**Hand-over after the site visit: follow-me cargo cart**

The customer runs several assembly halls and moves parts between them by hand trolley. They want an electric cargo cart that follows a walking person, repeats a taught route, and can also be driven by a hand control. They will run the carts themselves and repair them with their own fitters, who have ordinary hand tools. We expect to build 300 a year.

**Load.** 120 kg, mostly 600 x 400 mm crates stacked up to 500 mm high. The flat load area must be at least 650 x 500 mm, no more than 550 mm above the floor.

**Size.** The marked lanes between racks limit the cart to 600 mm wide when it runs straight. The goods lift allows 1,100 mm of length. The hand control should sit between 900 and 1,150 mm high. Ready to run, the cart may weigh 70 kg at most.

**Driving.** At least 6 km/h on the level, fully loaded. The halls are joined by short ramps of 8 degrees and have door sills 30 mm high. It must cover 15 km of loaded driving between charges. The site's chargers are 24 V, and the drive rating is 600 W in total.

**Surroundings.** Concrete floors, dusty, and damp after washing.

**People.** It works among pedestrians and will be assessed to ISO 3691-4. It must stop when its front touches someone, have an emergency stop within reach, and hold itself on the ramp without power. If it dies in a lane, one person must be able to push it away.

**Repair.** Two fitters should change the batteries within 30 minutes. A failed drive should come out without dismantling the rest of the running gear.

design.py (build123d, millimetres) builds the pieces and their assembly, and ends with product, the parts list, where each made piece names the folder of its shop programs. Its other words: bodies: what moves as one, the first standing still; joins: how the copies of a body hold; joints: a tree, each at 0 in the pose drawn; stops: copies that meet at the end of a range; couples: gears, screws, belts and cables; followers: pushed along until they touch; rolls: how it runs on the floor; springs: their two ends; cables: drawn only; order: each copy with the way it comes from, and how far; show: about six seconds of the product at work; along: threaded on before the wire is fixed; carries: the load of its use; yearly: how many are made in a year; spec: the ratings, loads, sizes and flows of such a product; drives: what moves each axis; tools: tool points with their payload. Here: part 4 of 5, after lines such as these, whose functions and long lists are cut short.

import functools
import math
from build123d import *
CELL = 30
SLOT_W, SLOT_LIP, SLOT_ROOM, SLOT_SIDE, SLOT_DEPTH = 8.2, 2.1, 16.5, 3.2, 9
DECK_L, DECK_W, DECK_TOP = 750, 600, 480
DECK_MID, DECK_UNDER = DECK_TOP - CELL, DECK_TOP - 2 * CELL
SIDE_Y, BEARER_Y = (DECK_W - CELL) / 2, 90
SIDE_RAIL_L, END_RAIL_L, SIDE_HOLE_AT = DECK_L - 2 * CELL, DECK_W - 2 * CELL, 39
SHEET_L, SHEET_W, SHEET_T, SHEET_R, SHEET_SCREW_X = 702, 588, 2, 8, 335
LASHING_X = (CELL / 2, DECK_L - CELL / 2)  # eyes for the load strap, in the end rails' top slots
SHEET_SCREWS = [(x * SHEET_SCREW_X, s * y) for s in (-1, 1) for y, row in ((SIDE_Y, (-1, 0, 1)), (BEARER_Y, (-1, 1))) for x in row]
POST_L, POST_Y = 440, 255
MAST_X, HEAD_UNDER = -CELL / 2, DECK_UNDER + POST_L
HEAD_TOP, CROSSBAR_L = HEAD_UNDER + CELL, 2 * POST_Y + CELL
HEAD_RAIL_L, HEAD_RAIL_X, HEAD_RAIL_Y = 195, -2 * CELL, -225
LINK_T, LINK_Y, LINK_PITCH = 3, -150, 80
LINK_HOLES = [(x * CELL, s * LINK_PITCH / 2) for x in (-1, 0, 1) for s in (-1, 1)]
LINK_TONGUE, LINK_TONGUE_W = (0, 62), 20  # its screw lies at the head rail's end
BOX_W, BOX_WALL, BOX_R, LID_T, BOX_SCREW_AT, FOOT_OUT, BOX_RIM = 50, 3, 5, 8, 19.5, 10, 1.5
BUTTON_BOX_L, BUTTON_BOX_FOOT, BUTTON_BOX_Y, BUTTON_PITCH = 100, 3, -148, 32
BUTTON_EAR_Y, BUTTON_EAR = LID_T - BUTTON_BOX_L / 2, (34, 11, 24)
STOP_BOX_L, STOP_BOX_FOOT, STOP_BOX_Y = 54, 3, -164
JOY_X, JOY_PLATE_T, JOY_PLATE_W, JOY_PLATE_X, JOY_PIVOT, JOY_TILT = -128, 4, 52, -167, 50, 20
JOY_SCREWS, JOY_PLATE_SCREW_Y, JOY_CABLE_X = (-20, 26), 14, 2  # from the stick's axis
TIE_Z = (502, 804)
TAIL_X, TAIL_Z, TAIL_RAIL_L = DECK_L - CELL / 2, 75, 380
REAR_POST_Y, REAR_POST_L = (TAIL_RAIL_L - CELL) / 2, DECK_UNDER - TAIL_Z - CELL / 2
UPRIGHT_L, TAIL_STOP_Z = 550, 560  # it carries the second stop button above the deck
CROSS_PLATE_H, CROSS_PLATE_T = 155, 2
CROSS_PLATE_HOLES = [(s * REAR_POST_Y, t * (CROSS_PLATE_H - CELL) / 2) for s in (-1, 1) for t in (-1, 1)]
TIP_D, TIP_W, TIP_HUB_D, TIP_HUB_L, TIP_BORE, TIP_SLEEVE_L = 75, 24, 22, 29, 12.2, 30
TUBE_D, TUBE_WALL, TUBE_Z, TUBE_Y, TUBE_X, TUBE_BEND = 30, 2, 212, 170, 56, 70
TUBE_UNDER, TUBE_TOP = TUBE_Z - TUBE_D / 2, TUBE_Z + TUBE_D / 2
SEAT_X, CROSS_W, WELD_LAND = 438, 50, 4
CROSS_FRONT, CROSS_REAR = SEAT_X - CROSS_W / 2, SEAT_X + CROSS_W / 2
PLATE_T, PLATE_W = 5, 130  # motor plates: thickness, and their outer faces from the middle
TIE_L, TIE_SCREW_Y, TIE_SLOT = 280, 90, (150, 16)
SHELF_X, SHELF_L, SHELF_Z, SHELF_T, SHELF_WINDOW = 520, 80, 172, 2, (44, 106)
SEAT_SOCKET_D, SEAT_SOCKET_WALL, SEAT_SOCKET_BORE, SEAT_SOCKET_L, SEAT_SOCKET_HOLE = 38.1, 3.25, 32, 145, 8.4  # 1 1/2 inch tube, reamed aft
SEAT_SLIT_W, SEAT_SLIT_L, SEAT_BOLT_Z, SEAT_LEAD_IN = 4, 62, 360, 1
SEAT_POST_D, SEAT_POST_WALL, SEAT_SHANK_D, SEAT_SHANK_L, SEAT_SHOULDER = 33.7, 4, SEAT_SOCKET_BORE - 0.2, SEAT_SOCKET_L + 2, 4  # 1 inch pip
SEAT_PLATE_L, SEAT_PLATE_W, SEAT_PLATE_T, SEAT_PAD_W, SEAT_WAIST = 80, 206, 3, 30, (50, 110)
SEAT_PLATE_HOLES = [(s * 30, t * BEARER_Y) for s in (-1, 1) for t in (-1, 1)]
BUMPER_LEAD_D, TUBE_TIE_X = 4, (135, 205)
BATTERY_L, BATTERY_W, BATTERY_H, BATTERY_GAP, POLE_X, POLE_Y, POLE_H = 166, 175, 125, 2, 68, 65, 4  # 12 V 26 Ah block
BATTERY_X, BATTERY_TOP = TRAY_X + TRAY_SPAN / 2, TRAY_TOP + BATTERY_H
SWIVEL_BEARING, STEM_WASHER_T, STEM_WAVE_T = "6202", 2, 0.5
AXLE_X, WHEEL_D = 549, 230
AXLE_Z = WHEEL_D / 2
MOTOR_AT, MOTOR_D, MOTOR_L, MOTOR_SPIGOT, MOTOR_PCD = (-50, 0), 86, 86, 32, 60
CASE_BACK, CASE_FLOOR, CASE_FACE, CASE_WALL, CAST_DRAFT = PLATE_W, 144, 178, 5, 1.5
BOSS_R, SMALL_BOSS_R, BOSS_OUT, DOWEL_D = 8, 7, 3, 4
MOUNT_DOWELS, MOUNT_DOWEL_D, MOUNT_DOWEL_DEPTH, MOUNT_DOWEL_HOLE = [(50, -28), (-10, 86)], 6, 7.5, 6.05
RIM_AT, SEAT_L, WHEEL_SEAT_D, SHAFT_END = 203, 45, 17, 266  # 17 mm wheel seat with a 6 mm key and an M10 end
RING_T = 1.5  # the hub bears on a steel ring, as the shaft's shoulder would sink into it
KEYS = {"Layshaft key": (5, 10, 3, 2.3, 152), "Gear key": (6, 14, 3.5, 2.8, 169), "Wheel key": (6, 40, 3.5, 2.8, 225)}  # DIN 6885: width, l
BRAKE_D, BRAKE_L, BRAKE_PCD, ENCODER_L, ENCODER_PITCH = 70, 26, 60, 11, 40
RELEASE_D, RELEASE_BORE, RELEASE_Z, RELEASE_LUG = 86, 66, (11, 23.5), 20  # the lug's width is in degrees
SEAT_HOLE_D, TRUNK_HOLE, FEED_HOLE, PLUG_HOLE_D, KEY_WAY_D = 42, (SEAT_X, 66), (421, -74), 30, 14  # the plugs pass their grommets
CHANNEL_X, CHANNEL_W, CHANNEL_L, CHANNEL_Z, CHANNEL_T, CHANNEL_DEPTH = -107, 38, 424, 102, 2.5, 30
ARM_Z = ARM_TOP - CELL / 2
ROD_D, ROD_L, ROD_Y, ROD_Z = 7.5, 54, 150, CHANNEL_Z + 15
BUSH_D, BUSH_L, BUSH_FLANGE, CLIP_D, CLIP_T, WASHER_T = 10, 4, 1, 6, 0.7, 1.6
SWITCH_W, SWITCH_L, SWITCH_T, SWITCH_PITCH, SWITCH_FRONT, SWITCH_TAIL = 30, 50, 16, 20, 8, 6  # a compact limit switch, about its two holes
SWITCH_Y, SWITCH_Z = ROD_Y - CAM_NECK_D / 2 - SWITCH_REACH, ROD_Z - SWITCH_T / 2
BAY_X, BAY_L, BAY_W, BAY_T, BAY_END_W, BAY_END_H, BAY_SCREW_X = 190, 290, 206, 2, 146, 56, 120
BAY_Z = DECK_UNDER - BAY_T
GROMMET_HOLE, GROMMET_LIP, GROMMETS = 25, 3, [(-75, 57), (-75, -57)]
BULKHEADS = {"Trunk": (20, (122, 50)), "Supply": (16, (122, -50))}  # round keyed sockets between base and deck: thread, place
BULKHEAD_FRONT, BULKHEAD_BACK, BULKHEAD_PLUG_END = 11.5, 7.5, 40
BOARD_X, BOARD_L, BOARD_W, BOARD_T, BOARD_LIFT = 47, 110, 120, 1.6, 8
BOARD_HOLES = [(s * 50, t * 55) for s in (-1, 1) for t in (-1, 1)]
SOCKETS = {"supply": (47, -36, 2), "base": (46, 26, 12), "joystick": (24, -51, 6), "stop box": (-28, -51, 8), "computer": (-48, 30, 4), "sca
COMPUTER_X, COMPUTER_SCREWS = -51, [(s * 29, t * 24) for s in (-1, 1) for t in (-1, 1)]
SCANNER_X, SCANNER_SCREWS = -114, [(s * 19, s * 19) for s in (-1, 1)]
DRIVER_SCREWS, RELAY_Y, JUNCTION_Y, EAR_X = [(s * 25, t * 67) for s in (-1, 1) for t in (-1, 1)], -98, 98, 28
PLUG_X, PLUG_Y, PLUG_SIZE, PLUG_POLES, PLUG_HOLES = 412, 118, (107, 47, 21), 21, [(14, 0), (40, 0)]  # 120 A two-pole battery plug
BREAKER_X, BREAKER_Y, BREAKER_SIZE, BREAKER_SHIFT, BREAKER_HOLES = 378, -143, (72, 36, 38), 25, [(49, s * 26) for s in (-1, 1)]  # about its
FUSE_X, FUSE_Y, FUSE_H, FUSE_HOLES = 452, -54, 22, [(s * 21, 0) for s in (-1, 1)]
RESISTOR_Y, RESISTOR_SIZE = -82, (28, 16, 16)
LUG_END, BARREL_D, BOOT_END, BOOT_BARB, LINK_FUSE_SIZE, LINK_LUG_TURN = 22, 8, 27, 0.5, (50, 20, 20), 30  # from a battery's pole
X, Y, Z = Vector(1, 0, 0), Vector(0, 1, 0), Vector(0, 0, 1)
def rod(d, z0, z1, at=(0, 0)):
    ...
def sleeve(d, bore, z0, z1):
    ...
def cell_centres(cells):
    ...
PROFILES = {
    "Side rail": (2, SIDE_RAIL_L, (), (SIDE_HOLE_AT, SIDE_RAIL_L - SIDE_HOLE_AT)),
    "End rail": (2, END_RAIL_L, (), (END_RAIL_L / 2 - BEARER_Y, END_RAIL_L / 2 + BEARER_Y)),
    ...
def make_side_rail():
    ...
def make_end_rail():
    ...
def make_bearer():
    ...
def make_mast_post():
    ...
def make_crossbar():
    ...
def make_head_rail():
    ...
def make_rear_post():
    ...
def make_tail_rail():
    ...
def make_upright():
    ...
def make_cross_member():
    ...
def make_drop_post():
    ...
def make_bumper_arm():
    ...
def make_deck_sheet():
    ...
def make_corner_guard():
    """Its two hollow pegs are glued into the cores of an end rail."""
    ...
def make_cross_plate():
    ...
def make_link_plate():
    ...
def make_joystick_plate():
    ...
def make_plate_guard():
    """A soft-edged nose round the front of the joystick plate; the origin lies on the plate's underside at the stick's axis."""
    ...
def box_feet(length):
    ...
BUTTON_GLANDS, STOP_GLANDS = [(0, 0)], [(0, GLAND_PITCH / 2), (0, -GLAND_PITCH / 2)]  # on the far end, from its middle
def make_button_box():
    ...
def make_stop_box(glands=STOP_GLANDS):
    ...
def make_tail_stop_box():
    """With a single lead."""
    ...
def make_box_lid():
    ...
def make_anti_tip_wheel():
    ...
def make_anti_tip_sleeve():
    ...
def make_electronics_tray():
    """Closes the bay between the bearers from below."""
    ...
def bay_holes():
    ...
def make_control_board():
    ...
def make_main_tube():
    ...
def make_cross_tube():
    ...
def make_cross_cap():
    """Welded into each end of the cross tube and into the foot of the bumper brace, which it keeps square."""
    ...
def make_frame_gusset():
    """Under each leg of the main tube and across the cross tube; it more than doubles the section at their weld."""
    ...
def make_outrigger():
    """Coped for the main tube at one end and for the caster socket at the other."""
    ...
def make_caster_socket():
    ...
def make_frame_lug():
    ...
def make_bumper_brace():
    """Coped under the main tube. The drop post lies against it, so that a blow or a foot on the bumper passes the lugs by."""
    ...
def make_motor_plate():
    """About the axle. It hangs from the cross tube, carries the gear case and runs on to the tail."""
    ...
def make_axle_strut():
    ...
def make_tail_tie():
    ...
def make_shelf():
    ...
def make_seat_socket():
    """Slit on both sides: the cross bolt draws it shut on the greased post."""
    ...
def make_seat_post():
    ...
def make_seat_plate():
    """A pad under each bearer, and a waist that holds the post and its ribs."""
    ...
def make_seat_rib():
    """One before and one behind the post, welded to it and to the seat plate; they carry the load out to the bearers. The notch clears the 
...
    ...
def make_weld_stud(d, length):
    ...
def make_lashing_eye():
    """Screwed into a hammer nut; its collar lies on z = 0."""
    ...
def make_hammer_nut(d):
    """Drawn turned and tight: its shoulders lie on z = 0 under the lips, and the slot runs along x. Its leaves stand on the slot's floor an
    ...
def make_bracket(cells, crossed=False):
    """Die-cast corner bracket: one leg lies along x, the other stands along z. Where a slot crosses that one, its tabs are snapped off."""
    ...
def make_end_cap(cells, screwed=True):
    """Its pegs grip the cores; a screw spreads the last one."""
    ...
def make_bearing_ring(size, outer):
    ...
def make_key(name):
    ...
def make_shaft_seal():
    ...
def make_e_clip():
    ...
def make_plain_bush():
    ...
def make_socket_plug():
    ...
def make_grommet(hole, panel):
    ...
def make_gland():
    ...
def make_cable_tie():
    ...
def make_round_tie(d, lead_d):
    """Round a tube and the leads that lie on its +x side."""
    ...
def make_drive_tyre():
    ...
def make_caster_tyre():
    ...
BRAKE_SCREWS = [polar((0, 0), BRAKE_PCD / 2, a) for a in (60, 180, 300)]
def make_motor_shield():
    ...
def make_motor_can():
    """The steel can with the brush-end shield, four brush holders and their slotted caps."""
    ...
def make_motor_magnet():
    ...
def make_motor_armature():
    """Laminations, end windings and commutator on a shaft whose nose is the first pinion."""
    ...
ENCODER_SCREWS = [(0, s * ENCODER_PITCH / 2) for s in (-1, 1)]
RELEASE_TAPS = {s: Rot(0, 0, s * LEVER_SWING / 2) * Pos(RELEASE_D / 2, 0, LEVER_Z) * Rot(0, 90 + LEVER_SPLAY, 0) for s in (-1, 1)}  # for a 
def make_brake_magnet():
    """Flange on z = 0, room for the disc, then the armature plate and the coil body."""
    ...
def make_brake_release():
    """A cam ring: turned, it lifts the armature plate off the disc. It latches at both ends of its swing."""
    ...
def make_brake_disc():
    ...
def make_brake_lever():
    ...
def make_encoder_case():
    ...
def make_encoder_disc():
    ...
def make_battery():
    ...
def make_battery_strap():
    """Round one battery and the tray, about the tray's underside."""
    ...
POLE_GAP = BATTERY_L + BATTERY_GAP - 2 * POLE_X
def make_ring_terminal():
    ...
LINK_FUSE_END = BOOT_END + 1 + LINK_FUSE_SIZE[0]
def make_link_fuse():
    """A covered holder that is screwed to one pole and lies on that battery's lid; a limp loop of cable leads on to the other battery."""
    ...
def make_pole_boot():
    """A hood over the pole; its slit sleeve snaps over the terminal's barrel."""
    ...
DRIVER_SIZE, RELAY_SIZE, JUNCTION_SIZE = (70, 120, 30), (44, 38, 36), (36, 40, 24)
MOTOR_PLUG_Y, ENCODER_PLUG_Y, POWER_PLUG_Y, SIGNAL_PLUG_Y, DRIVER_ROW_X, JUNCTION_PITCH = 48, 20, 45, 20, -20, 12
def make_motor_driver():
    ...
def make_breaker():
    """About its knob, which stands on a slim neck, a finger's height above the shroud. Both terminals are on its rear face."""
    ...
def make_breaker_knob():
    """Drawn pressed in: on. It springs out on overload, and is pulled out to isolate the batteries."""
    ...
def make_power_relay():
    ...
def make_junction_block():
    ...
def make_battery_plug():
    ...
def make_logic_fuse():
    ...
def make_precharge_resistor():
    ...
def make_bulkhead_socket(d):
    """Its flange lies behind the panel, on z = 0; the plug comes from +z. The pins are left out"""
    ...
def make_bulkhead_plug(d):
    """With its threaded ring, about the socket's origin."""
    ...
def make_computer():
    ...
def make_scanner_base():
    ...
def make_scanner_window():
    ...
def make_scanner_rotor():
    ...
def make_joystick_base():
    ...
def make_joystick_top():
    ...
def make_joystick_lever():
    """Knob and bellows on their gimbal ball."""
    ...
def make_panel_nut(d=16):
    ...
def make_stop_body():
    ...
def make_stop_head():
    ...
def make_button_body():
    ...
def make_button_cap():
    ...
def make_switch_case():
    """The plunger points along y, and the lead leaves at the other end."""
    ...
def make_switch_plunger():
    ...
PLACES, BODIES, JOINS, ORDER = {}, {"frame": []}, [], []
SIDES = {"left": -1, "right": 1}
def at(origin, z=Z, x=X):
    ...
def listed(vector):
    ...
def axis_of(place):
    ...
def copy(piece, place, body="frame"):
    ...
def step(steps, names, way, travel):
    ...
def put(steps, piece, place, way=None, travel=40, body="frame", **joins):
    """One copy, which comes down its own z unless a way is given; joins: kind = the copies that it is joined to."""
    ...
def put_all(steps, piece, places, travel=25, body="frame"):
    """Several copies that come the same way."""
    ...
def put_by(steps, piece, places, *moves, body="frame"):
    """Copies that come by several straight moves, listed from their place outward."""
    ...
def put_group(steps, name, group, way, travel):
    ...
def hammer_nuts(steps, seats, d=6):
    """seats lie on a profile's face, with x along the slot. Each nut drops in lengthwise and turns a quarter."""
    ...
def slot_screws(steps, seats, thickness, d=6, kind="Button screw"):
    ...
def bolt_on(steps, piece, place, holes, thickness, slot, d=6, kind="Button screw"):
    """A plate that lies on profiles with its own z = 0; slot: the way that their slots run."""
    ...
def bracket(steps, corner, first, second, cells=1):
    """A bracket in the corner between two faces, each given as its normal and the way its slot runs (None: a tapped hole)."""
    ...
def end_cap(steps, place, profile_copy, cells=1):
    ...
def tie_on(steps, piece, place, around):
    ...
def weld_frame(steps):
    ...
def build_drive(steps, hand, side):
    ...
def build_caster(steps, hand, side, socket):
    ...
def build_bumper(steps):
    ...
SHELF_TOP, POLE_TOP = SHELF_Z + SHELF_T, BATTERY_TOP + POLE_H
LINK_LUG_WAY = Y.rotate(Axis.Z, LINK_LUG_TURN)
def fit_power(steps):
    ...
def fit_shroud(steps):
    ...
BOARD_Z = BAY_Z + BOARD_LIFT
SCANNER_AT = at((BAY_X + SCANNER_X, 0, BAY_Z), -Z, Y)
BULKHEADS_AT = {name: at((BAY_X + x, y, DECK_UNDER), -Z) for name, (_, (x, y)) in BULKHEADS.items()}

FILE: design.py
def build_deck(steps):
    deck, bearers, post, bay = [], [], [], []
    for side in SIDES.values():
        put(bearers, "Bearer", at((CELL, side * BEARER_Y, DECK_MID), X, Z), Y * side)
        if side < 0:
            put(post, "Seat plate", at((SEAT_X, 0, DECK_UNDER), -Z))
            put(post, "Seat post", Pos(SEAT_X, 0, TUBE_TOP), -Z, weld="Seat plate-1")
        put(post, "Seat rib", at((SEAT_X + side * SEAT_POST_D / 2, 0, DECK_UNDER - SEAT_PLATE_T), X * side, Y * -side), -Z, weld=["Seat plate-1", "Seat post-1"])
    seats = [at((SEAT_X + x, y, DECK_UNDER), -Z) for x, y in SEAT_PLATE_HOLES]
    hammer_nuts(bearers, seats)
    put_group(bearers, "seat post set", post, -Z, 20)
    slot_screws(bearers, seats, SEAT_PLATE_T)
    deck += bearers
    ends = []
    for x, out in ((CELL / 2, -X), (DECK_L - CELL / 2, X)):
        face = x - out.X * (CELL / 2 - SLOT_LIP)
        put_all(deck, "Button screw M8x20", [at((face, s * BEARER_Y, DECK_MID + z), out, Y) for s in (-1, 1) for z, _ in cell_centres(2)])
        ends.append((put(deck, "End rail", at((x, -END_RAIL_L / 2, DECK_MID), Y, Z), Y, END_RAIL_L), x, out))
    for side in SIDES.values():
        put(deck, "Side rail", at((CELL, side * SIDE_Y, DECK_MID), X, Z), Y * side)
        for rail, x, out in ends:
            bracket(deck, (x - out.X * CELL / 2, side * END_RAIL_L / 2, DECK_MID), (-out, Y), (Y * -side, X), 2)
            put(deck, "Corner guard", at((x, side * END_RAIL_L / 2, DECK_MID), Y * -side, out.cross(Y * -side)), Y * side, 20, glue=rail)

    tray = put(bay, "Electronics tray", Pos(BAY_X, 0, BAY_Z))
    for x, y in BOARD_HOLES:
        put(bay, "Board standoff", Pos(BAY_X + BOARD_X + x, y, BAY_Z), -Z, 10, press=tray)
    for x, y in GROMMETS:
        put(bay, "Grommet", Pos(BAY_X + x, y, DECK_UNDER), travel=8, snap=tray)
    for (name, place), nut in zip(BULKHEADS_AT.items(), ("Trunk nut", "Panel nut")):
        put(bay, f"{name} socket", place, Z, 15)
        put(bay, nut, place * Pos(0, 0, BAY_T), travel=12)
    put(bay, "Control board", Pos(BAY_X + BOARD_X, 0, BOARD_Z), travel=60)
    put_all(bay, "Button screw M3x8", [Pos(BAY_X + BOARD_X + x, y, BOARD_Z + BOARD_T) for x, y in BOARD_HOLES])
    put(bay, "Computer", Pos(BAY_X + COMPUTER_X, 0, DECK_UNDER), travel=60)
    put_all(bay, "Button screw M3x8", [at((BAY_X + COMPUTER_X + x, y, BAY_Z), -Z) for x, y in COMPUTER_SCREWS])
    step(bay, [copy("Scanner base", SCANNER_AT), copy("Scanner window", SCANNER_AT), copy("Scanner rotor", SCANNER_AT, "scanner rotor")], -Z, 20)
    put_all(bay, "Button screw M3x8", [Pos(BAY_X + SCANNER_X + x, y, DECK_UNDER) for x, y in SCANNER_SCREWS])
    seats = [at((BAY_X + x, y, DECK_UNDER), -Z) for x, y in bay_holes()[0][1]]
    hammer_nuts(deck, seats)
    put_group(deck, "electronics", bay, -Z, 70)
    slot_screws(deck, seats, BAY_T)
    put_group(steps, "deck", deck, Z, SEAT_SOCKET_L + 10)
    put(steps, "Hexagon bolt M8x50", at((SEAT_X + SEAT_SOCKET_D / 2, 0, SEAT_BOLT_Z), X, Y), travel=52)
    put(steps, "Lock nut M8", at((SEAT_X - SEAT_SOCKET_D / 2, 0, SEAT_BOLT_Z), -X, Y), travel=15)
    for name, place in BULKHEADS_AT.items():
        put(steps, f"{name} plug", place, travel=15)


def build_tail(steps):
    seats = [at((TAIL_X - CELL / 2, s * TIE_SCREW_Y, TAIL_Z), -X, Y) for s in (-1, 1)]
    rail = []
    put(rail, "Tail rail", at((TAIL_X, -TAIL_RAIL_L / 2, TAIL_Z), Y))
    hammer_nuts(rail, seats)
    put_group(steps, "tail rail set", rail, X, 40)
    slot_screws(steps, seats, PLATE_T)
    for hand, side in SIDES.items():
        put(steps, "Rear post", Pos(TAIL_X, side * REAR_POST_Y, TAIL_Z + CELL / 2), X)
        for z, way in ((TAIL_Z + CELL / 2, Z), (DECK_UNDER, -Z)):
            bracket(steps, (TAIL_X, side * (REAR_POST_Y - CELL / 2), z), (way, Y), (Y * -side, Z))
        end = at((TAIL_X, side * TAIL_RAIL_L / 2, TAIL_Z), Y * side)
        put(steps, "Stud M8x65", end * Pos(0, 0, 45))
        put(steps, "Anti-tip sleeve", end, travel=50)
        put(steps, "Anti-tip wheel", end * Pos(0, 0, (TIP_SLEEVE_L - TIP_HUB_L) / 2), travel=50, body=f"{hand} anti-tip wheel")
        put(steps, "Washer M8", end * Pos(0, 0, TIP_SLEEVE_L))
        put(steps, "Lock nut M8", end * Pos(0, 0, TIP_SLEEVE_L + 1.6))
    bolt_on(steps, "Cross plate", at((TAIL_X - CELL / 2, 0, DECK_UNDER - CROSS_PLATE_H / 2), -X, Y), CROSS_PLATE_HOLES, CROSS_PLATE_T, Z)
    foot = at((DECK_L + CELL / 2, 0, TAIL_Z - CELL / 2), Z, Y)
    upright = put(steps, "Upright", foot, X)
    for z in (TAIL_Z, DECK_UNDER + CELL / 2):
        for side in SIDES.values():
            bracket(steps, (DECK_L, side * 2 * CELL, z), (X, Y), (Y * side, Z))
    put(steps, "Upright cap", foot * Pos(0, 0, UPRIGHT_L), press=upright)


BUTTON_BOX_AT, STOP_BOX_AT = Pos(HEAD_RAIL_X, BUTTON_BOX_Y, HEAD_TOP), at((0, STOP_BOX_Y, DECK_MID), -X, Z)
BUTTONS_AT = [BUTTON_BOX_AT * Pos(0, s * BUTTON_PITCH / 2, BUTTON_BOX_FOOT + BOX_W) for s in (1, -1)]
STOP_AT = STOP_BOX_AT * Pos(0, 0, STOP_BOX_FOOT + BOX_W)
TAIL_STOP_BOX_AT = at((DECK_L, 2 * CELL, TAIL_STOP_Z), Y)  # its rear feet meet the slot in the upright's side
TAIL_STOP_AT = TAIL_STOP_BOX_AT * Pos(0, 0, STOP_BOX_FOOT + BOX_W)
JOY_AT = Pos(JOY_X, 0, HEAD_TOP + JOY_PLATE_T)


def fit_box(steps, piece, place, length, foot, buttons, glands, feet=None):
    """buttons: the fixed piece, the moving piece, its body and the place of each; feet: those that are screwed down, if not all."""
    box, up, along = [], axis_of(place), Plane(place).y_dir
    case = put(box, piece, place)
    ends = [place * at((x, length / 2, foot + BOX_W / 2 + z), Y, Z) for x, z in glands]
    put_all(box, "Cable gland", ends, 10)
    put_all(box, "Gland nut", [end * at((0, 0, -BOX_WALL), -Z, Y) for end in ends], length)
    if piece == "Button box":
        put(box, "Insert M6x10", place * at((MAST_X - HEAD_RAIL_X, BUTTON_EAR_Y, CELL / 2), -Y), travel=12, press=case)  # melted in
    for fixed, moving, body, seat in buttons:
        step(box, [copy(fixed, seat), copy(moving, seat, body)], up, 30)
        put_by(box, "Panel nut", [seat * Pos(0, 0, -BOX_WALL - 3)], up * -25, along * -length)
    lid = place * at((0, LID_T - length / 2, foot + BOX_W / 2), -Y)
    put(box, "Box lid", lid)
    put_all(box, "Tapping screw 2.9x13", [lid * Pos(s * BOX_SCREW_AT, t * BOX_SCREW_AT, LID_T / 2) for s in (-1, 1) for t in (-1, 1)])
    seats = [at((place * Pos(*xy)).position, up, along) for xy in feet or box_feet(length)]
    hammer_nuts(steps, seats)
    put_group(steps, piece.lower() + " set", box, up, 20)
    put_all(steps, "Washer M6", [seat * Pos(0, 0, foot) for seat in seats], 40)
    slot_screws(steps, seats, foot + WASHER_T, kind="Hexagon bolt")


def build_mast(steps):
    for y, out in ((-POST_Y, Y), (0, -Y), (POST_Y, -Y)):
        put(steps, "Mast post", Pos(MAST_X, y, DECK_UNDER), -X)
        bracket(steps, (0, y + out.Y * CELL / 2, DECK_MID), (-X, Y), (out, Z), 2)
    level = HEAD_UNDER + CELL / 2
    bar = put(steps, "Crossbar", at((MAST_X, -CROSSBAR_L / 2, level), Y), Z)
    for y, out in ((-POST_Y, Y), (0, -Y), (0, Y), (POST_Y, -Y)):
        bracket(steps, (MAST_X, y + out.Y * CELL / 2, HEAD_UNDER), (-Z, Y), (out, Z))
    rail = put(steps, "Head rail", at((HEAD_RAIL_X, HEAD_RAIL_Y, level), Y), -X)
    link = at((-1.5 * CELL, LINK_Y, HEAD_UNDER), -Z)
    tongue = [at((link * Pos(*LINK_TONGUE)).position, -Z, Y)]
    hammer_nuts(steps, tongue)
    bolt_on(steps, "Link plate", link, LINK_HOLES, LINK_T, Y, kind="Hexagon bolt")
    slot_screws(steps, tongue, LINK_T, kind="Cap screw")
    for side, y in ((-1, HEAD_RAIL_Y), (1, HEAD_RAIL_Y + HEAD_RAIL_L)):
        end_cap(steps, at((MAST_X, side * CROSSBAR_L / 2, level), Y * side), bar)
        end_cap(steps, at((HEAD_RAIL_X, y, level), Y * side), rail, 2)
    fit_box(steps, "Button box", BUTTON_BOX_AT, BUTTON_BOX_L, BUTTON_BOX_FOOT, [("Button body", "Button cap", name, seat) for name, seat in zip(("follow button", "start button"), BUTTONS_AT)], BUTTON_GLANDS)
    bracket(steps, (MAST_X, BUTTON_BOX_Y + BUTTON_EAR_Y, HEAD_TOP), (Z, Y), (-Y, None))
    fit_box(steps, "Stop box", STOP_BOX_AT, STOP_BOX_L, STOP_BOX_FOOT, [("Stop body", "Stop head", "stop button", STOP_AT)], STOP_GLANDS)
    bolt_on(steps, "Joystick plate", Pos(0, 0, HEAD_TOP), [(MAST_X, s * JOY_PLATE_SCREW_Y) for s in (-1, 1)], JOY_PLATE_T, Y)
    step(steps, [copy("Joystick base", JOY_AT), copy("Joystick top", JOY_AT), copy("Joystick lever", JOY_AT * Pos(0, 0, JOY_PIVOT), "joystick")], Z, 30)
    put(steps, "Button screw M5x10", at((JOY_X + JOY_SCREWS[1], 0, HEAD_TOP), -Z))
    put(steps, "Plate guard", Pos(JOY_X, 0, HEAD_TOP), -X)
    put(steps, "Button screw M5x16", at((JOY_X + JOY_SCREWS[0], 0, HEAD_TOP - 4), -Z))
    for z in TIE_Z:
        tie_on(steps, "Cable tie", at((MAST_X, 0, z), Z, Y), "Mast post-2")


FRAME_SOCKETS = weld_frame(ORDER)
for name, sign in SIDES.items():
    build_drive(ORDER, name, sign)
build_bumper(ORDER)
for name, sign in SIDES.items():
    build_caster(ORDER, name, sign, FRAME_SOCKETS[sign])
fit_power(ORDER)
fit_shroud(ORDER)
build_deck(ORDER)
build_tail(ORDER)
build_mast(ORDER)
bolt_on(ORDER, "Deck sheet", Pos(DECK_L / 2, 0, DECK_TOP), SHEET_SCREWS, SHEET_T, X, 4)
hammer_nuts(ORDER, [at((x, 0, DECK_TOP), Z, Y) for x in LASHING_X])
put_all(ORDER, "Lashing eye", [Pos(x, 0, DECK_TOP) for x in LASHING_X])
fit_box(ORDER, "Tail stop box", TAIL_STOP_BOX_AT, STOP_BOX_L, STOP_BOX_FOOT, [("Stop body", "Stop head", "tail stop button", TAIL_STOP_AT)], STOP_GLANDS[1:],
        [xy for xy in box_feet(STOP_BOX_L) if xy[0] > 0])


def copies(name, piece):
    return [place * piece for place in PLACES[name]]


# ---------------------------------------------------------------- cables

def lead(d, finish, *corners):
    """A cable along straight runs, whose corners are rounded to four diameters where there is room."""
    points = [Vector(p) for p in corners]
    runs = [b - a for a, b in zip(points, points[1:])]
    wanted = [0, *(4 * d * math.tan(math.radians(u.get_angle(v)) / 2) for u, v in zip(runs, runs[1:])), 0]
    through = []
    for k, run in enumerate(runs):
        way, share = run.normalized(), min(1, run.length / (wanted[k] + wanted[k + 1] or 1))
        start, end = points[k] + way * wanted[k] * share, points[k + 1] - way * wanted[k + 1] * share
        through += [["frame", [round(v, 2) for v in p], listed(way)] for p in ([start, end] if (end - start).length > 1 else [start])]
    return {"d": d, "finish": finish, "through": through}


def to_board(socket, start, height=464):
    """From a place on the electronics tray up, across and down into a socket of the control board."""
    u, v = BAY_X + BOARD_X + SOCKETS[socket][0], SOCKETS[socket][1]
    return [(*start, height), (u, v, height), (u, v, BOARD_Z + BOARD_T)]


def power_leads():
    """10 mm2: the batteries' link, and from them to the motor driver; and the leads of both motors."""
    red, black, d = "red plastic", "black rubber", 6.5
    lug, pole_z, studs = (POLE_Y + LUG_END, POLE_TOP + BARREL_D / 2), TUBE_TOP + PLUG_SIZE[2] / 2, TUBE_TOP + BREAKER_SIZE[2] - 16
    plus, minus, front, rear = PLUG_Y - PLUG_POLES / 2, PLUG_Y + PLUG_POLES / 2, PLUG_X - PLUG_SIZE[0] / 2, PLUG_X + PLUG_SIZE[0] / 2
    breaker, relay, row, driver = BREAKER_X + BREAKER_SHIFT + BREAKER_SIZE[0] / 2 + 6, SHELF_TOP + RELAY_SIZE[2] + 7, SHELF_X + DRIVER_ROW_X, SHELF_TOP + 37
    cables = [lead(d, finish, (x, *lug), (x, y, lug[1]), (300, y, 252), (330, y, pole_z), (front, y, pole_z))
              for finish, x, y in ((red, BATTERY_X + POLE_GAP / 2, plus), (black, BATTERY_X - POLE_GAP / 2, minus))]
    fused, pole = Vector(BATTERY_X + POLE_GAP / 2, LINK_FUSE_END - POLE_Y, lug[1]), Vector(BATTERY_X - POLE_GAP / 2, -POLE_Y, lug[1])
    loop = pole + LINK_LUG_WAY * 60
    cables += [
        lead(d, red, fused, fused + Y * 30, (loop.X, fused.Y + 30, loop.Z), loop, pole + LINK_LUG_WAY * LUG_END),
        lead(d, red, (rear, plus, pole_z), (rear + 22, plus, pole_z), (rear + 22, BREAKER_Y + 9, studs), (breaker, BREAKER_Y + 9, studs)),
        lead(d, black, (rear, minus, pole_z), (row, minus, pole_z + 6), (row, POWER_PLUG_Y, pole_z + 2), (row, POWER_PLUG_Y, driver)),
        lead(d, red, (breaker, BREAKER_Y - 9, studs), (SHELF_X - 11, BREAKER_Y - 9, studs), (SHELF_X - 11, RELAY_Y - 9, studs), (SHELF_X - 11, RELAY_Y - 9, relay)),
        lead(d, red, (SHELF_X - 11, RELAY_Y + 9, relay), (SHELF_X - 11, RELAY_Y + 9, 242), (row, -POWER_PLUG_Y, 242), (row, -POWER_PLUG_Y, driver))]
    can, plug = (AXLE_X + MOTOR_AT[0] + MOTOR_D / 2 - 1, 596), SHELF_TOP + 15
    return cables + [lead(7, black, *[(x, side * 95, AXLE_Z) for x in can], (can[1], side * MOTOR_PLUG_Y, plug), (SHELF_X + 42, side * MOTOR_PLUG_Y, plug)) for side in SIDES.values()]


def base_leads():
    """All that meets at the junction block, the encoders' leads, and the two plugged leads that rise to the deck."""
    red, black, grey = "red plastic", "black rubber", "grey plastic"
    motor_x, row, driver, hang = AXLE_X + MOTOR_AT[0], SHELF_X + DRIVER_ROW_X, SHELF_TOP + 37, DECK_UNDER - BULKHEAD_PLUG_END
    top, front, level = SHELF_TOP + JUNCTION_SIZE[2] + 5, SHELF_X - JUNCTION_SIZE[0] / 2 - 5, SHELF_TOP + 17
    trunk, supply = [(BAY_X + x, y) for _, (x, y) in BULKHEADS.values()]
    fuse, load = TUBE_TOP + FUSE_H, (BREAKER_X + BREAKER_SHIFT + BREAKER_SIZE[0] / 2, BREAKER_Y - 9)
    resistor, studs = CROSS_REAR + RESISTOR_SIZE[2], SHELF_TOP + RELAY_SIZE[2] + 3
    cables = [
        lead(7.5, black, (SHELF_X - 6, JUNCTION_Y + 6, top), (SHELF_X - 6, JUNCTION_Y, 262), (*TRUNK_HOLE, 268), (*TRUNK_HOLE, 346), (*trunk, 346), (*trunk, hang)),
        lead(4, grey, (SHELF_X - 6, JUNCTION_Y - 13, top), (SHELF_X - 6, JUNCTION_Y - 13, 228), (row + 12, SIGNAL_PLUG_Y + 8, 230), (row, SIGNAL_PLUG_Y, 226), (row, SIGNAL_PLUG_Y, driver)),
        lead(4, black, (SHELF_X + 12, JUNCTION_Y - 13, top), (SHELF_X + 12, JUNCTION_Y - 13, 236), (SHELF_X + 11, RELAY_Y + 9, 236), (SHELF_X + 11, RELAY_Y + 9, SHELF_TOP + RELAY_SIZE[2] + 7)),
        lead(3, red, (*load, TUBE_TOP + BREAKER_SIZE[2] - 9), (load[0] + 5, load[1] + 3, 264), (FUSE_X, -110, 276), (FUSE_X, FUSE_Y - 8, 276), (FUSE_X, FUSE_Y - 8, fuse)),
        lead(3, red, (resistor, RESISTOR_Y - 10, TUBE_Z), (resistor + 12, RESISTOR_Y - 10, studs + 3), (SHELF_X - 17, RELAY_Y + 9, studs)),
        lead(3, black, (resistor, RESISTOR_Y + 10, TUBE_Z), (SHELF_X + 11, RESISTOR_Y + 14, studs), (SHELF_X + 11, RELAY_Y + 15, studs))]
    for s, start in ((1, [(FUSE_X, FUSE_Y + 8, fuse), (FUSE_X, FUSE_Y + 8, 278)]), (-1, [(row, -SIGNAL_PLUG_Y, driver), (row, -SIGNAL_PLUG_Y, 268), (FUSE_X, FEED_HOLE[1], 284)])):
        hole = (FEED_HOLE[0] - 8 * s, FEED_HOLE[1] + 3 * s)
        cables.append(lead(4, red, *start, (*hole, 282), (*hole, 350 + 3 * s), (supply[0], supply[1] + 2 * s, 350 + 3 * s), (supply[0], supply[1] + 2 * s, hang)))
    for side in SIDES.values():
        rise, y, port = 434 - 4 * side, side * (CASE_BACK - MOTOR_L - 6), JUNCTION_Y + (side - 1) * JUNCTION_PITCH / 2
        cables += [lead(3.5, black, (motor_x - RELEASE_D / 2, y, AXLE_Z), (rise, y, AXLE_Z), (rise, y, 180 - 5 * side), (rise, port, 180 - 5 * side), (front - 22, port, level), (front, port, level)),
                   lead(3.5, grey, (motor_x + 15, side * 12, AXLE_Z), (582, side * 12, AXLE_Z), (582, side * ENCODER_PLUG_Y, SHELF_TOP + 15), (SHELF_X + 42, side * ENCODER_PLUG_Y, SHELF_TOP + 15))]
    tail, gland = SWITCH_Y + SWITCH_FRONT - SWITCH_L - SWITCH_TAIL, CHANNEL_Z + 8
    along, port = TUBE_Y - (TUBE_D + BUMPER_LEAD_D) / 2, JUNCTION_Y + JUNCTION_PITCH
    # The leads of both bumper switches are spliced and sealed at the gland
    return cables + [
        *(lead(BUMPER_LEAD_D, black, (CHANNEL_X, s * tail, ROD_Z), (CHANNEL_X, CHANNEL_LEAD_Y + s * 12, ROD_Z + 6), (CHANNEL_X, CHANNEL_LEAD_Y + s * 2, ROD_Z + 6), (CHANNEL_X, CHANNEL_LEAD_Y, gland)) for s in (-1, 1)),
        lead(BUMPER_LEAD_D, black, (CHANNEL_X, CHANNEL_LEAD_Y, gland), (CHANNEL_X, CHANNEL_LEAD_Y, 60), (CHANNEL_X + 22, 36, 62), (CHANNEL_X + 38, 28, ARM_Z), (CHANNEL_X + 62, 11, ARM_Z), (-20, 11, ARM_Z), (4, 20, ARM_Z),
             (48, 36, ARM_Z), (58, 98, 150), (100, 110, 170), (TUBE_TIE_X[0] - 8, along - 6, 186), (TUBE_TIE_X[0] + 15, along, TUBE_Z), (345, along, TUBE_Z), (400, port, level), (front, port, level))]


def deck_leads():
    black, grey = "black rubber", "grey plastic"
    slot, under, stick = CELL / 2 - 4, DECK_UNDER - 20, JOY_X + JOY_CABLE_X
    gy, (outer, inner) = STOP_BOX_Y + STOP_BOX_L / 2, [-STOP_BOX_FOOT - BOX_W / 2 - z for _, z in STOP_GLANDS]
    box_z, box_end = HEAD_TOP + BUTTON_BOX_FOOT + BOX_W / 2, BUTTON_BOX_Y + BUTTON_BOX_L / 2
    computer_end, scanner_x, (right, left) = BAY_X + COMPUTER_X + 40, BAY_X + SCANNER_X + 14, [(BAY_X + x, y) for x, y in GROMMETS]
    trunk, supply = [(BAY_X + x, y) for _, (x, y) in BULKHEADS.values()]
    scanner, link = (left[0], left[1] + 4), (right[0], right[1] - 5)
    tail_y, tail_in = 2 * CELL - inner, (right[0], right[1] + 5.5)
    return [
        lead(6, black, (*trunk, DECK_UNDER + BULKHEAD_BACK), *to_board("base", trunk, 470)),
        lead(4, "red plastic", (*supply, DECK_UNDER + BULKHEAD_BACK), *to_board("supply", supply)),
        lead(5, black, (stick, 0, HEAD_TOP + JOY_PLATE_T), (stick, 0, 881), (-73, 0, 851), (-45, 0, 826), (MAST_X - slot, 0, 770), (MAST_X - slot, 0, under), (20, right[1], under),
             (*right, under), *to_board("joystick", right, 470)),
        lead(5, grey, (HEAD_RAIL_X, BUTTON_BOX_Y + BUTTON_PITCH / 2 + 7, box_z + 6), (HEAD_RAIL_X, box_end - 12, box_z), (HEAD_RAIL_X, box_end + 44, box_z), (-98, -48, 904), (-100, -50, 850), (-52, -44, 842),
             (MAST_X - 6, -36, 826), (MAST_X, -slot, 812), (MAST_X, -slot, 485), (-19, -40, 485), (-56, -62, 466), (outer, -90, DECK_MID), (outer, STOP_BOX_Y + 7.5, DECK_MID)),
        lead(5, black, (inner - 10, STOP_BOX_Y, DECK_MID), (inner, gy - 17, DECK_MID), (inner, gy + 46, DECK_MID), (inner, -76, under), (left[0], left[1] - 3, under), *to_board("stop box", (left[0], left[1] - 3))),
        lead(3, black, (scanner_x, -25, under + 4), (scanner_x, -42, under + 4), (*scanner, under + 4), *to_board("scanner", scanner, 458)),
        lead(3, grey, (scanner_x, 25, under + 8), (scanner_x, 42, under + 8), (*link, under + 8), (*link, 436), (link[0], 31, 436)),
        lead(3, grey, (computer_end - 18, 24, DECK_UNDER + 26), *to_board("computer", (computer_end - 18, 24), 462)),
        # From the tail's stop box: in the end rail's rear slot, under that rail, then in the right bearer's outer slot
        lead(4, black, (DECK_L, tail_y + 10, TAIL_STOP_Z), (DECK_L, tail_y, TAIL_STOP_Z - 10), (DECK_L, tail_y, TAIL_STOP_Z - 52), (DECK_L + 7, tail_y + 3, 488), (DECK_L + 7, 98, 465),
             (TAIL_X + slot, 112, 465), (TAIL_X + slot, 190, 465), (DECK_L + 7, 212, 465), (DECK_L + 7, 212, 408), (690, 212, 408), (640, 112, 435), (620, BEARER_Y + slot, 435),
             (150, BEARER_Y + slot, 435), (130, 113, 435), (right[0], 113, under), (*tail_in, under), *to_board("tail stop", tail_in, 456))]


if __name__ == "__main__":
    assembly = Compound(children=[
        *copies("Main tube", make_main_tube()),  # Main tube
        *copies("Cross tube", make_cross_tube()),  # Cross tube
        *copies("Cross cap", make_cross_cap()),  # Cross cap
        *copies("Frame gusset", make_frame_gusset()),  # Frame gusset
        *copies("Outrigger", make_outrigger()),  # Outrigger
        *copies("Caster socket", make_caster_socket()),  # Caster socket
        *copies("Frame lug", make_frame_lug()),  # Frame lug
        *copies("Bumper brace", make_bumper_brace()),  # Bumper brace
        *copies("Motor plate", make_motor_plate()),  # Motor plate
        *copies("Tail tie", make_tail_tie()),  # Tail tie
        *copies("Axle strut", make_axle_strut()),  # Axle strut
        *copies("Shelf", make_shelf()),  # Shelf
        *copies("Clinch nut M4", make_clinch_nut(4)),  # Clinch nut M4
        *copies("Tray hanger", make_tray_hanger()),  # Tray hanger
        *copies("Clinch nut M6", make_clinch_nut(6)),  # Clinch nut M6
        *copies("Shroud stay", make_shroud_stay()),  # Shroud stay
        *copies("Clinch nut M5", make_clinch_nut(5)),  # Clinch nut M5
        *copies("Seat socket", make_seat_socket()),  # Seat socket
        *copies("Shroud collar", make_shroud_collar()),  # Shroud collar
        *copies("Weld stud M5x30", make_weld_stud(5, 30)),  # Weld stud M5x30
        *copies("Weld stud M4x10", make_weld_stud(4, 10)),  # Weld stud M4x10
        *copies("Battery plug", make_battery_plug()),  # Battery plug
        *copies("Lock nut M5", make_lock_nut(5)),  # Lock nut M5
        *copies("Logic fuse", make_logic_fuse()),  # Logic fuse
        *copies("Precharge resistor", make_precharge_resistor()),  # Precharge resistor
        *copies("Left gear case", make_left_gear_case()),  # Left gear case
        *copies("Dowel 6x12", rod(MOUNT_DOWEL_D, 0, 12)),  # Dowel 6x12
        *copies("Bearing 6003 outer ring", make_bearing_ring("6003", True)),  # Bearing 6003 outer ring
        *copies("Bearing 6003 inner ring", make_bearing_ring("6003", False)),  # Bearing 6003 inner ring
        *copies("Bearing 6001 outer ring", make_bearing_ring("6001", True)),  # Bearing 6001 outer ring
        *copies("Bearing 6001 inner ring", make_bearing_ring("6001", False)),  # Bearing 6001 inner ring
        *copies("Motor shield", make_motor_shield()),  # Motor shield
        *copies("Motor can", make_motor_can()),  # Motor can
        *copies("Motor armature", make_motor_armature()),  # Motor armature
        *copies("Motor magnet", make_motor_magnet()),  # Motor magnet
        *copies("Motor bearing outer ring", make_bearing_ring("6000", True)),  # Motor bearing outer ring
        *copies("Motor bearing inner ring", make_bearing_ring("6000", False)),  # Motor bearing inner ring
        *copies("Countersunk screw M5x20", make_screw("ISO10642", 5, 20)),  # Countersunk screw M5x20
        *copies("Layshaft", make_layshaft()),  # Layshaft
        *copies("Layshaft key", make_key("Layshaft key")),  # Layshaft key
        *copies("First gear", make_first_gear()),  # First gear
        *copies("Gear spacer", make_gear_spacer()),  # Gear spacer
        *copies("Output shaft", make_output_shaft()),  # Output shaft
        *copies("Gear key", make_key("Gear key")),  # Gear key
        *copies("Output gear", make_output_gear()),  # Output gear
        *copies("Dowel 4x10", rod(DOWEL_D, 0, 10)),  # Dowel 4x10
        *copies("Left gear cover", make_left_gear_cover()),  # Left gear cover
        *copies("Shaft seal", make_shaft_seal()),  # Shaft seal
        *copies("Bearing 6004 outer ring", make_bearing_ring("6004", True)),  # Bearing 6004 outer ring
        *copies("Bearing 6004 inner ring", make_bearing_ring("6004", False)),  # Bearing 6004 inner ring
        *copies("Cap screw M5x16", make_screw("ISO4762", 5, 16)),  # Cap screw M5x16
        *copies("Brake magnet", make_brake_magnet()),  # Brake magnet
        *copies("Brake disc", make_brake_disc()),  # Brake disc
        *copies("Brake release", make_brake_release()),  # Brake release
        *copies("Cap screw M4x35", make_screw("ISO4762", 4, 35)),  # Cap screw M4x35
        *copies("Encoder case", make_encoder_case()),  # Encoder case
        *copies("Encoder disc", make_encoder_disc()),  # Encoder disc
        *copies("Button screw M3x8", make_screw("ISO7380", 3, 8)),  # Button screw M3x8
        *copies("Cap screw M6x65", make_screw("ISO4762", 6, 65)),  # Cap screw M6x65
        *copies("Brake lever", make_brake_lever()),  # Brake lever
        *copies("Support ring", sleeve(24, WHEEL_SEAT_D + 0.1, 0, RING_T)),  # Support ring
        *copies("Wheel key", make_key("Wheel key")),  # Wheel key
        *copies("Wheel rim", make_wheel_rim()),  # Wheel rim
        *copies("Drive tyre", make_drive_tyre()),  # Drive tyre
        *copies("Tyre clamp", make_tyre_clamp()),  # Tyre clamp
        *copies("Button screw M5x12", make_screw("ISO7380", 5, 12)),  # Button screw M5x12
        *copies("Wheel washer", make_wheel_washer()),  # Wheel washer
        *copies("Lock nut M10", make_lock_nut(10)),  # Lock nut M10
        *copies("Hub cap", make_hub_cap()),  # Hub cap
        *copies("O-ring 38x2", Solid.make_torus(20, 1)),  # O-ring 38x2

        *copies("Right gear case", make_right_gear_case()),  # Right gear case
        *copies("Right gear cover", make_right_gear_cover()),  # Right gear cover
        *copies("Cross member", make_cross_member()),  # Cross member
        *copies("Drop post", make_drop_post()),  # Drop post
        *copies("Button screw M8x20", make_screw("ISO7380", 8, 20)),  # Button screw M8x20
        *copies("End cap", make_end_cap(1)),  # End cap
        *copies("Countersunk screw M4x16", make_screw("ISO10642", 4, 16)),  # Countersunk screw M4x16
        *copies("Hammer nut M6", make_hammer_nut(6)),  # Hammer nut M6
        *copies("Bumper adapter", make_bumper_adapter()),  # Bumper adapter
        *copies("Button screw M6x12", make_screw("ISO7380", 6, 12)),  # Button screw M6x12
        *copies("Bumper arm", make_bumper_arm()),  # Bumper arm
        *copies("Bracket", make_bracket(1)),  # Bracket
        *copies("Cross bracket", make_bracket(1, True)),  # Cross bracket
        *copies("Bumper yoke", make_bumper_yoke()),  # Bumper yoke
        *copies("Bumper channel", make_bumper_channel()),  # Bumper channel
        *copies("Button screw M6x10", make_screw("ISO7380", 6, 10)),  # Button screw M6x10
        *copies("Plain bush", make_plain_bush()),  # Plain bush
        *copies("Bumper cam", make_bumper_cam()),  # Bumper cam
        *copies("Bumper spring", make_bumper_spring()),  # Bumper spring
        *copies("Washer M8", sleeve(16, 8.4, 0, 1.6)),  # Washer M8
        *copies("Bumper rod", make_bumper_rod()),  # Bumper rod
        *copies("E-clip", make_e_clip()),  # E-clip
        *copies("Switch block", make_switch_block()),  # Switch block
        *copies("Switch case", make_switch_case()),  # Switch case
        *copies("Switch plunger", make_switch_plunger()),  # Switch plunger
        *copies("Cap screw M4x30", make_screw("ISO4762", 4, 30)),  # Cap screw M4x30
        *copies("Left channel plug", make_left_channel_plug()),  # Left channel plug
        *copies("Right channel plug", make_right_channel_plug()),  # Right channel plug
        *copies("Insert M4x4", sleeve(5, 4, -4, 0)),  # Insert M4x4
        *copies("Insert M4x6", sleeve(5, 4, -6, 0)),  # Insert M4x6
        *copies("Button screw M4x8", make_screw("ISO7380", 4, 8)),  # Button screw M4x8
        *copies("Cable gland", make_gland()),  # Cable gland
        *copies("Gland nut", make_panel_nut(12)),  # Gland nut
        *copies("Bumper strip", make_bumper_strip()),  # Bumper strip
        *copies("Countersunk screw M4x12", make_screw("ISO10642", 4, 12)),  # Countersunk screw M4x12
        *copies("Bumper pad", make_bumper_pad()),  # Bumper pad
        *copies("Bumper tip", make_bumper_tip()),  # Bumper tip
        *copies("Bumper plate", make_bumper_plate()),  # Bumper plate
        *copies("Button screw M4x6", make_screw("ISO7380", 4, 6)),  # Button screw M4x6
        *copies("Cap screw M8x50", make_screw("ISO4762", 8, 50)),  # Cap screw M8x50
        *copies("Button screw M6x20", make_screw("ISO7380", 6, 20)),  # Button screw M6x20
        *copies("Lock nut M6", make_lock_nut(6)),  # Lock nut M6
        *copies("Tube tie", make_round_tie(TUBE_D, BUMPER_LEAD_D)),  # Tube tie
        *copies("Caster tyre", make_caster_tyre()),  # Caster tyre
        *copies("Caster hub", make_caster_hub()),  # Caster hub
        *copies("Button screw M4x12", make_screw("ISO7380", 4, 12)),  # Button screw M4x12
        *copies("Lock nut M4", make_lock_nut(4)),  # Lock nut M4
        *copies("Bearing 608 outer ring", make_bearing_ring("608", True)),  # Bearing 608 outer ring
        *copies("Bearing 608 inner ring", make_bearing_ring("608", False)),  # Bearing 608 inner ring
        *copies("Axle sleeve", make_axle_sleeve()),  # Axle sleeve
        *copies("Axle shield", make_axle_shield()),  # Axle shield
        *copies("Fork", make_fork()),  # Fork
        *copies("Caster stem", make_caster_stem()),  # Caster stem
        *copies("Hexagon bolt M8x70", make_screw("ISO4017", 8, 70)),  # Hexagon bolt M8x70
        *copies("Lock nut M8", make_lock_nut(8)),  # Lock nut M8
        *copies("Bearing 6202 outer ring", make_bearing_ring("6202", True)),  # Bearing 6202 outer ring
        *copies("Bearing 6202 inner ring", make_bearing_ring("6202", False)),  # Bearing 6202 inner ring
        *copies("Stem spacer", make_stem_spacer()),  # Stem spacer
        *copies("Friction disc", make_friction_disc()),  # Friction disc
        *copies("Washer M10", sleeve(20, 10.5, 0, STEM_WASHER_T)),  # Washer M10
        *copies("Wave washer M10", sleeve(20, 10.5, 0, STEM_WAVE_T)),  # Wave washer M10
        *copies("Large washer M6", sleeve(18, 6.4, 0, WASHER_T)),  # Large washer M6
        *copies("Socket plug", make_socket_plug()),  # Socket plug
        *copies("Motor driver", make_motor_driver()),  # Motor driver
        *copies("Breaker", make_breaker()),  # Breaker
        *copies("Breaker knob", make_breaker_knob()),  # Breaker knob
        *copies("Junction block", make_junction_block()),  # Junction block
        *copies("Power relay", make_power_relay()),  # Power relay
        *copies("Battery tray", make_battery_tray()),  # Battery tray
        *copies("Battery", make_battery()),  # Battery
        *copies("Battery strap", make_battery_strap()),  # Battery strap
        *copies("Battery pad", make_battery_pad()),  # Battery pad
        *copies("Ring terminal", make_ring_terminal()),  # Ring terminal
        *copies("Link fuse", make_link_fuse()),  # Link fuse
        *copies("Pole boot", make_pole_boot()),  # Pole boot
        *copies("Button screw M5x10", make_screw("ISO7380", 5, 10)),  # Button screw M5x10
        *copies("Shroud", make_shroud()),  # Shroud
        *copies("Left nose trim", make_left_nose_trim()),  # Left nose trim
        *copies("Fender", make_fender()),  # Fender
        *copies("Right nose trim", make_right_nose_trim()),  # Right nose trim
        *copies("Shroud grommet", make_grommet(PLUG_HOLE_D, 3)),  # Shroud grommet
        *copies("Washer M5", sleeve(10, 5.3, 0, 1)),  # Washer M5
        *copies("Bearer", make_bearer()),  # Bearer
        *copies("Seat plate", make_seat_plate()),  # Seat plate
        *copies("Seat post", make_seat_post()),  # Seat post
        *copies("Seat rib", make_seat_rib()),  # Seat rib
        *copies("End rail", make_end_rail()),  # End rail
        *copies("Side rail", make_side_rail()),  # Side rail
        *copies("Double bracket", make_bracket(2)),  # Double bracket
        *copies("Double cross bracket", make_bracket(2, True)),  # Double cross bracket
        *copies("Corner guard", make_corner_guard()),  # Corner guard
        *copies("Electronics tray", make_electronics_tray()),  # Electronics tray
        *copies("Board standoff", sleeve(4.2, 3, 0, BOARD_LIFT)),  # Board standoff
        *copies("Grommet", make_grommet(GROMMET_HOLE, BAY_T)),  # Grommet
        *copies("Trunk socket", make_bulkhead_socket(20)),  # Trunk socket
        *copies("Trunk nut", make_panel_nut(20)),  # Trunk nut
        *copies("Trunk plug", make_bulkhead_plug(20)),  # Trunk plug
        *copies("Supply socket", make_bulkhead_socket(16)),  # Supply socket
        *copies("Supply plug", make_bulkhead_plug(16)),  # Supply plug
        *copies("Control board", make_control_board()),  # Control board
        *copies("Computer", make_computer()),  # Computer
        *copies("Scanner base", make_scanner_base()),  # Scanner base
        *copies("Scanner window", make_scanner_window()),  # Scanner window
        *copies("Scanner rotor", make_scanner_rotor()),  # Scanner rotor
        *copies("Hexagon bolt M8x50", make_screw("ISO4017", 8, 50)),  # Hexagon bolt M8x50
        *copies("Tail rail", make_tail_rail()),  # Tail rail
        *copies("Rear post", make_rear_post()),  # Rear post
        *copies("Stud M8x65", rod(8, -65, 0)),  # Stud M8x65
        *copies("Anti-tip sleeve", make_anti_tip_sleeve()),  # Anti-tip sleeve
        *copies("Anti-tip wheel", make_anti_tip_wheel()),  # Anti-tip wheel
        *copies("Cross plate", make_cross_plate()),  # Cross plate
        *copies("Upright", make_upright()),  # Upright
        *copies("Upright cap", make_end_cap(4, False)),  # Upright cap
        *copies("Mast post", make_mast_post()),  # Mast post
        *copies("Crossbar", make_crossbar()),  # Crossbar
        *copies("Head rail", make_head_rail()),  # Head rail
        *copies("Link plate", make_link_plate()),  # Link plate
        *copies("Cap screw M6x10", make_screw("ISO4762", 6, 10)),  # Cap screw M6x10
        *copies("Wide end cap", make_end_cap(2)),  # Wide end cap
        *copies("Button box", make_button_box()),  # Button box
        *copies("Insert M6x10", sleeve(7, 6, -10, 0)),  # Insert M6x10
        *copies("Button body", make_button_body()),  # Button body
        *copies("Button cap", make_button_cap()),  # Button cap
        *copies("Panel nut", make_panel_nut()),  # Panel nut
        *copies("Box lid", make_box_lid()),  # Box lid
        *copies("Tapping screw 2.9x13", make_screw("TAPPING", 2.9, 13)),  # Tapping screw 2.9x13
        *copies("Washer M6", sleeve(12, 6.4, 0, 1.6)),  # Washer M6
        *copies("Hexagon bolt M6x10", make_screw("ISO4017", 6, 10)),  # Hexagon bolt M6x10
        *copies("Hexagon bolt M6x12", make_screw("ISO4017", 6, 12)),  # Hexagon bolt M6x12
        *copies("Stop box", make_stop_box()),  # Stop box
        *copies("Tail stop box", make_tail_stop_box()),  # Tail stop box
        *copies("Stop body", make_stop_body()),  # Stop body
        *copies("Stop head", make_stop_head()),  # Stop head
        *copies("Joystick plate", make_joystick_plate()),  # Joystick plate
        *copies("Joystick base", make_joystick_base()),  # Joystick base
        *copies("Joystick top", make_joystick_top()),  # Joystick top
        *copies("Joystick lever", make_joystick_lever()),  # Joystick lever
        *copies("Plate guard", make_plate_guard()),  # Plate guard
        *copies("Button screw M5x16", make_screw("ISO7380", 5, 16)),  # Button screw M5x16
        *copies("Cable tie", make_cable_tie()),  # Cable tie
        *copies("Hammer nut M4", make_hammer_nut(4)),  # Hammer nut M4
        *copies("Deck sheet", make_deck_sheet()),  # Deck sheet
        *copies("Lashing eye", make_lashing_eye()),  # Lashing eye
    ])

# ---------------------------------------------------------------- the product

BLACK, WHITE, BRIGHT = "#17181a paint", "#f1f0e6 paint", "aluminium"
MADE = {  # material and finish: pieces
    ("aluminium 6063-T6", BRIGHT): list(PROFILES),
    ("aluminium 5052-H32", BRIGHT): ["Link plate", "Electronics tray", "Bumper adapter", "Bumper channel", "Tyre clamp"],
    ("aluminium 5052-H32", WHITE): ["Deck sheet", "Bumper plate"],
    ("aluminium 5052-H32", "#47484b paint"): ["Cross plate"],
    ("aluminium 6061-T6", BRIGHT): ["Anti-tip sleeve", "Axle sleeve", "Axle shield", "Stem spacer", "Bumper yoke"],
    ("spring steel", "#47484b paint"): ["Bumper strip"],
    ("mild steel S235", BLACK): ["Caster socket", "Tail tie", "Axle strut", "Shelf", "Tray hanger", "Battery tray", "Shroud stay", "Seat socket", "Shroud collar", "Seat post", "Cross cap"],
    ("structural steel S355", BLACK): ["Main tube", "Cross tube", "Outrigger", "Motor plate", "Fork", "Frame gusset", "Frame lug", "Bumper brace", "Seat plate", "Seat rib"],
    ("structural steel S355", "zinc steel"): ["Joystick plate"],
    ("alloy steel 42CrMo4", BLACK): ["Caster stem"],
    ("mild steel S235", "steel"): ["Gear spacer"],
    ("mild steel S235", "zinc steel"): ["Wheel washer"],
    ("aluminium A356", "#3b3d42 paint"): ["Left gear case", "Right gear case", "Left gear cover", "Right gear cover"],
    ("aluminium A356", "#c4c6c9 paint"): ["Wheel rim"],
    ("case-hardening steel 16MnCr5", "steel"): ["Layshaft", "First gear", "Output gear"],
    ("alloy steel 42CrMo4", "steel"): ["Output shaft"],
    ("stainless steel 303", "stainless steel"): ["Bumper rod"],
    ("spring steel", "steel"): ["Bumper spring"],
    ("acetal (POM)", "#1b1b1c plastic"): ["Anti-tip wheel", "Bumper cam", "Friction disc"],
    ("acetal (POM)", "#c4c6c9 plastic"): ["Hub cap"],
    ("PA6-GF30", "#8d8f92 plastic"): ["Caster hub"],
    ("ABS", "#111214 plastic"): ["Shroud"],
    ("ABS", "#7d0c14 plastic"): ["Fender"],
    ("PA12", "#7d0c14 paint"): ["Left nose trim", "Right nose trim"],
    ("ABS", "#e9e7c9 plastic"): ["Corner guard"],
    ("PA12", "#d6d5cc plastic"): ["Button box", "Stop box", "Tail stop box", "Box lid", "Left channel plug", "Right channel plug"],
    ("PA12", "#1b1b1c plastic"): ["Plate guard", "Switch block", "Bumper tip"],
    ("rubber EPDM", "black rubber"): ["Bumper pad"],
    ("foam", "black rubber"): ["Battery pad"],
    ("FR4", "green plastic"): ["Control board"]}
SCREW_STANDARDS = {"Button screw": "ISO7380", "Cap screw": "ISO4762", "Countersunk screw": "ISO10642", "Hexagon bolt": "ISO4017", "Tapping screw": "TAPPING", "Stud": "ROD", "Dowel": "ISO2338", "Insert": "INSERT",
                   "Lock nut": "ISO10511", "Washer": "ISO7089", "Clinch nut": "CLINCH", "O-ring": "ORING", "Wave washer": "DIN137"}
PITCH = {3: 0.5, 4: 0.7, 5: 0.8, 6: 1, 8: 1.25, 10: 1.5, 12: 1.5, 16: 1, 20: 1}


def tapped(d, places, z0, z1, male=False):
    return [{"male": male, "d": d, "pitch": PITCH[d], "from": [*xy, z0], "to": [*xy, z1]} for xy in places]


def unit(name, material, finish, grams, threads=(), **more):
    return {"bought": name, "material": material, "finish": finish, "grams": grams, **({"threads": threads} if threads else {}), **more}


MOTOR, BRAKE = "four-pole DC motor 24 V 300 W 4200 rpm, 86 x 86, with pinion shaft", "spring-applied brake 24 V 12 W, 2 N m, with latching hand release and its microswitch"
ENCODER, SCANNER = "optical encoder kit 5 V, 1000 lines, bore 6", "laser scanner 24 V 4 W with its mirror motor, 270 degrees, 50 x 50 x 70"
JOYSTICK, SWITCH = "power-chair joystick module 24 V with CAN bus, on/off key and charging socket", "sealed limit switch IP67, roller plunger, one positive-opening break and one make contact, DC-13 24 V 3 A, case 30 x 50 x 16"
STOP, BUTTON = "emergency stop switch 16 mm, head 40, turn to release, two break contacts 24 V 3 A", "push button 16 mm, momentary, 24 V 3 A"
BREAKER = "push-pull circuit breaker 32 V 80 A, reset by hand"
CENTRE, DARK, CAP_GREY = [(0, 0)], "#1b1b1c plastic", "#b4b6b6 plastic"
BOUGHT = {
    "Hammer nut M6": unit("hammer nut with leaf spring for profile 30, slot 8, M6, steel", "steel", "zinc steel", 3.2, tapped(6, CENTRE, 1.6, -4.2)),
    "Hammer nut M4": unit("hammer nut with leaf spring for profile 30, slot 8, M4, steel", "steel", "zinc steel", 3.8, tapped(4, CENTRE, 1.6, -4.2)),
    **{name: unit("die-cast corner bracket 28 x 28 with snap-off slot tabs, for profile 30", "aluminium", BRIGHT, 19) for name in ("Bracket", "Cross bracket")},
    **{name: unit("die-cast corner bracket 28 x 58 with snap-off slot tabs, for profile 30 x 60", "aluminium", BRIGHT, 36) for name in ("Double bracket", "Double cross bracket")},
    **{f"Weld stud M{d}x{length}": unit(f"weld stud M{d} x {length}, ISO 13918 PT, steel 4.8, copper plated", "steel", "copper", grams, tapped(d, CENTRE, 1, length, True)) for d, length, grams in ((4, 10, 1), (5, 30, 4))},
    "Large washer M6": unit("large washer ISO7093 M6, 18 x 1.6, zinc steel", "steel", "zinc steel", 2.8),
    "Lashing eye": unit("eye screw M6 x 8 with collar, eye 16, steel", "steel", "zinc steel", 20, tapped(6, CENTRE, 0, -8, True)),
    "End cap": unit("end cap for profile 30 x 30", "PA6", CAP_GREY, 3, tapped(4, cell_centres(1), 0.5, -14)),
    "Wide end cap": unit("end cap for profile 30 x 60", "PA6", CAP_GREY, 7, tapped(4, cell_centres(2)[-1:], 0.5, -14)),
    "Upright cap": unit("end cap for profile 30 x 120", "PA6", CAP_GREY, 14),
    "Socket plug": unit("round tube plug 40, for a bore of 35", "LDPE", DARK, 3),
    **{name: unit("cable tie 200 x 3.6, nylon", "PA6", DARK, 0.8, flexible=True) for name in ("Cable tie", "Tube tie")},
    "Grommet": unit("rubber grommet for a 25 mm hole, 25 x 19, 2 mm panel", "rubber", "black rubber", 3),
    "Shroud grommet": unit("rubber grommet for a 30 mm hole, 30 x 24, 3 mm panel", "rubber", "black rubber", 4),
    "Cable gland": {"bought": "GLAND M12", "finish": DARK},
    "Board standoff": {"bought": "STANDOFF M3x8"},
    "E-clip": {"bought": "DIN6799 6"},
    "Plain bush": unit("flanged plain bush 8 x 10 x 4, flange 15, plastic", "acetal (POM)", "grey plastic", 0.4),
    "Support ring": unit("support ring DIN988 S 17 x 24 x 1.5, hardened", "spring steel", "steel", 2.6),
    "Shaft seal": unit("rotary shaft seal 20 x 35 x 7, type A, nbr", "rubber NBR", "black rubber", 10),
    **{name: unit(f"parallel key DIN6885 A {w} x {w} x {length}, steel C45", "steel C45", "steel", round(w * w * length * 0.0073, 1)) for name, (w, length, *_) in KEYS.items()},
    "Drive tyre": unit("solid polyurethane tyre 230 x 66 (9 x 3 inch), treaded", "rubber", "black rubber", 850),
    "Caster tyre": unit("solid polyurethane tyre 160 x 42 (6 x 2 inch)", "rubber", "black rubber", 300),
    "Motor shield": unit(MOTOR, "aluminium", "#55585e paint", 190, tapped(5, BRAKE_SCREWS, 0, -10)),
    "Motor can": unit(MOTOR, "steel", BLACK, 600, tapped(4, BRAKE_SCREWS, -MOTOR_L, 11 - MOTOR_L)),
    "Motor magnet": unit(MOTOR, "ferrite", "dark grey paint", 65),
    "Motor armature": unit(MOTOR, "steel", "steel", 950),
    "Motor bearing outer ring": unit(MOTOR, "steel", "steel", 13),
    "Motor bearing inner ring": unit(MOTOR, "steel", "steel", 6),
    "Brake magnet": unit(BRAKE, "steel", "zinc steel", 430, tapped(3, ENCODER_SCREWS, BRAKE_L, BRAKE_L - 7)),
    "Brake release": unit(BRAKE, "aluminium", BRIGHT, 70, [{"male": False, "d": 6, "pitch": PITCH[6], "from": listed(tap.position), "to": listed((tap * Pos(0, 0, -9)).position)} for tap in RELEASE_TAPS.values()]),
    "Brake disc": unit(BRAKE, "steel", "dark grey paint", 35),
    "Brake lever": unit("release lever M6 x 120 with ball knob", "steel", "red plastic", 32, tapped(6, CENTRE, 4, -8, True)),
    "Encoder case": unit(ENCODER, "PC", DARK, 10),
    "Encoder disc": unit(ENCODER, "aluminium", BRIGHT, 2),
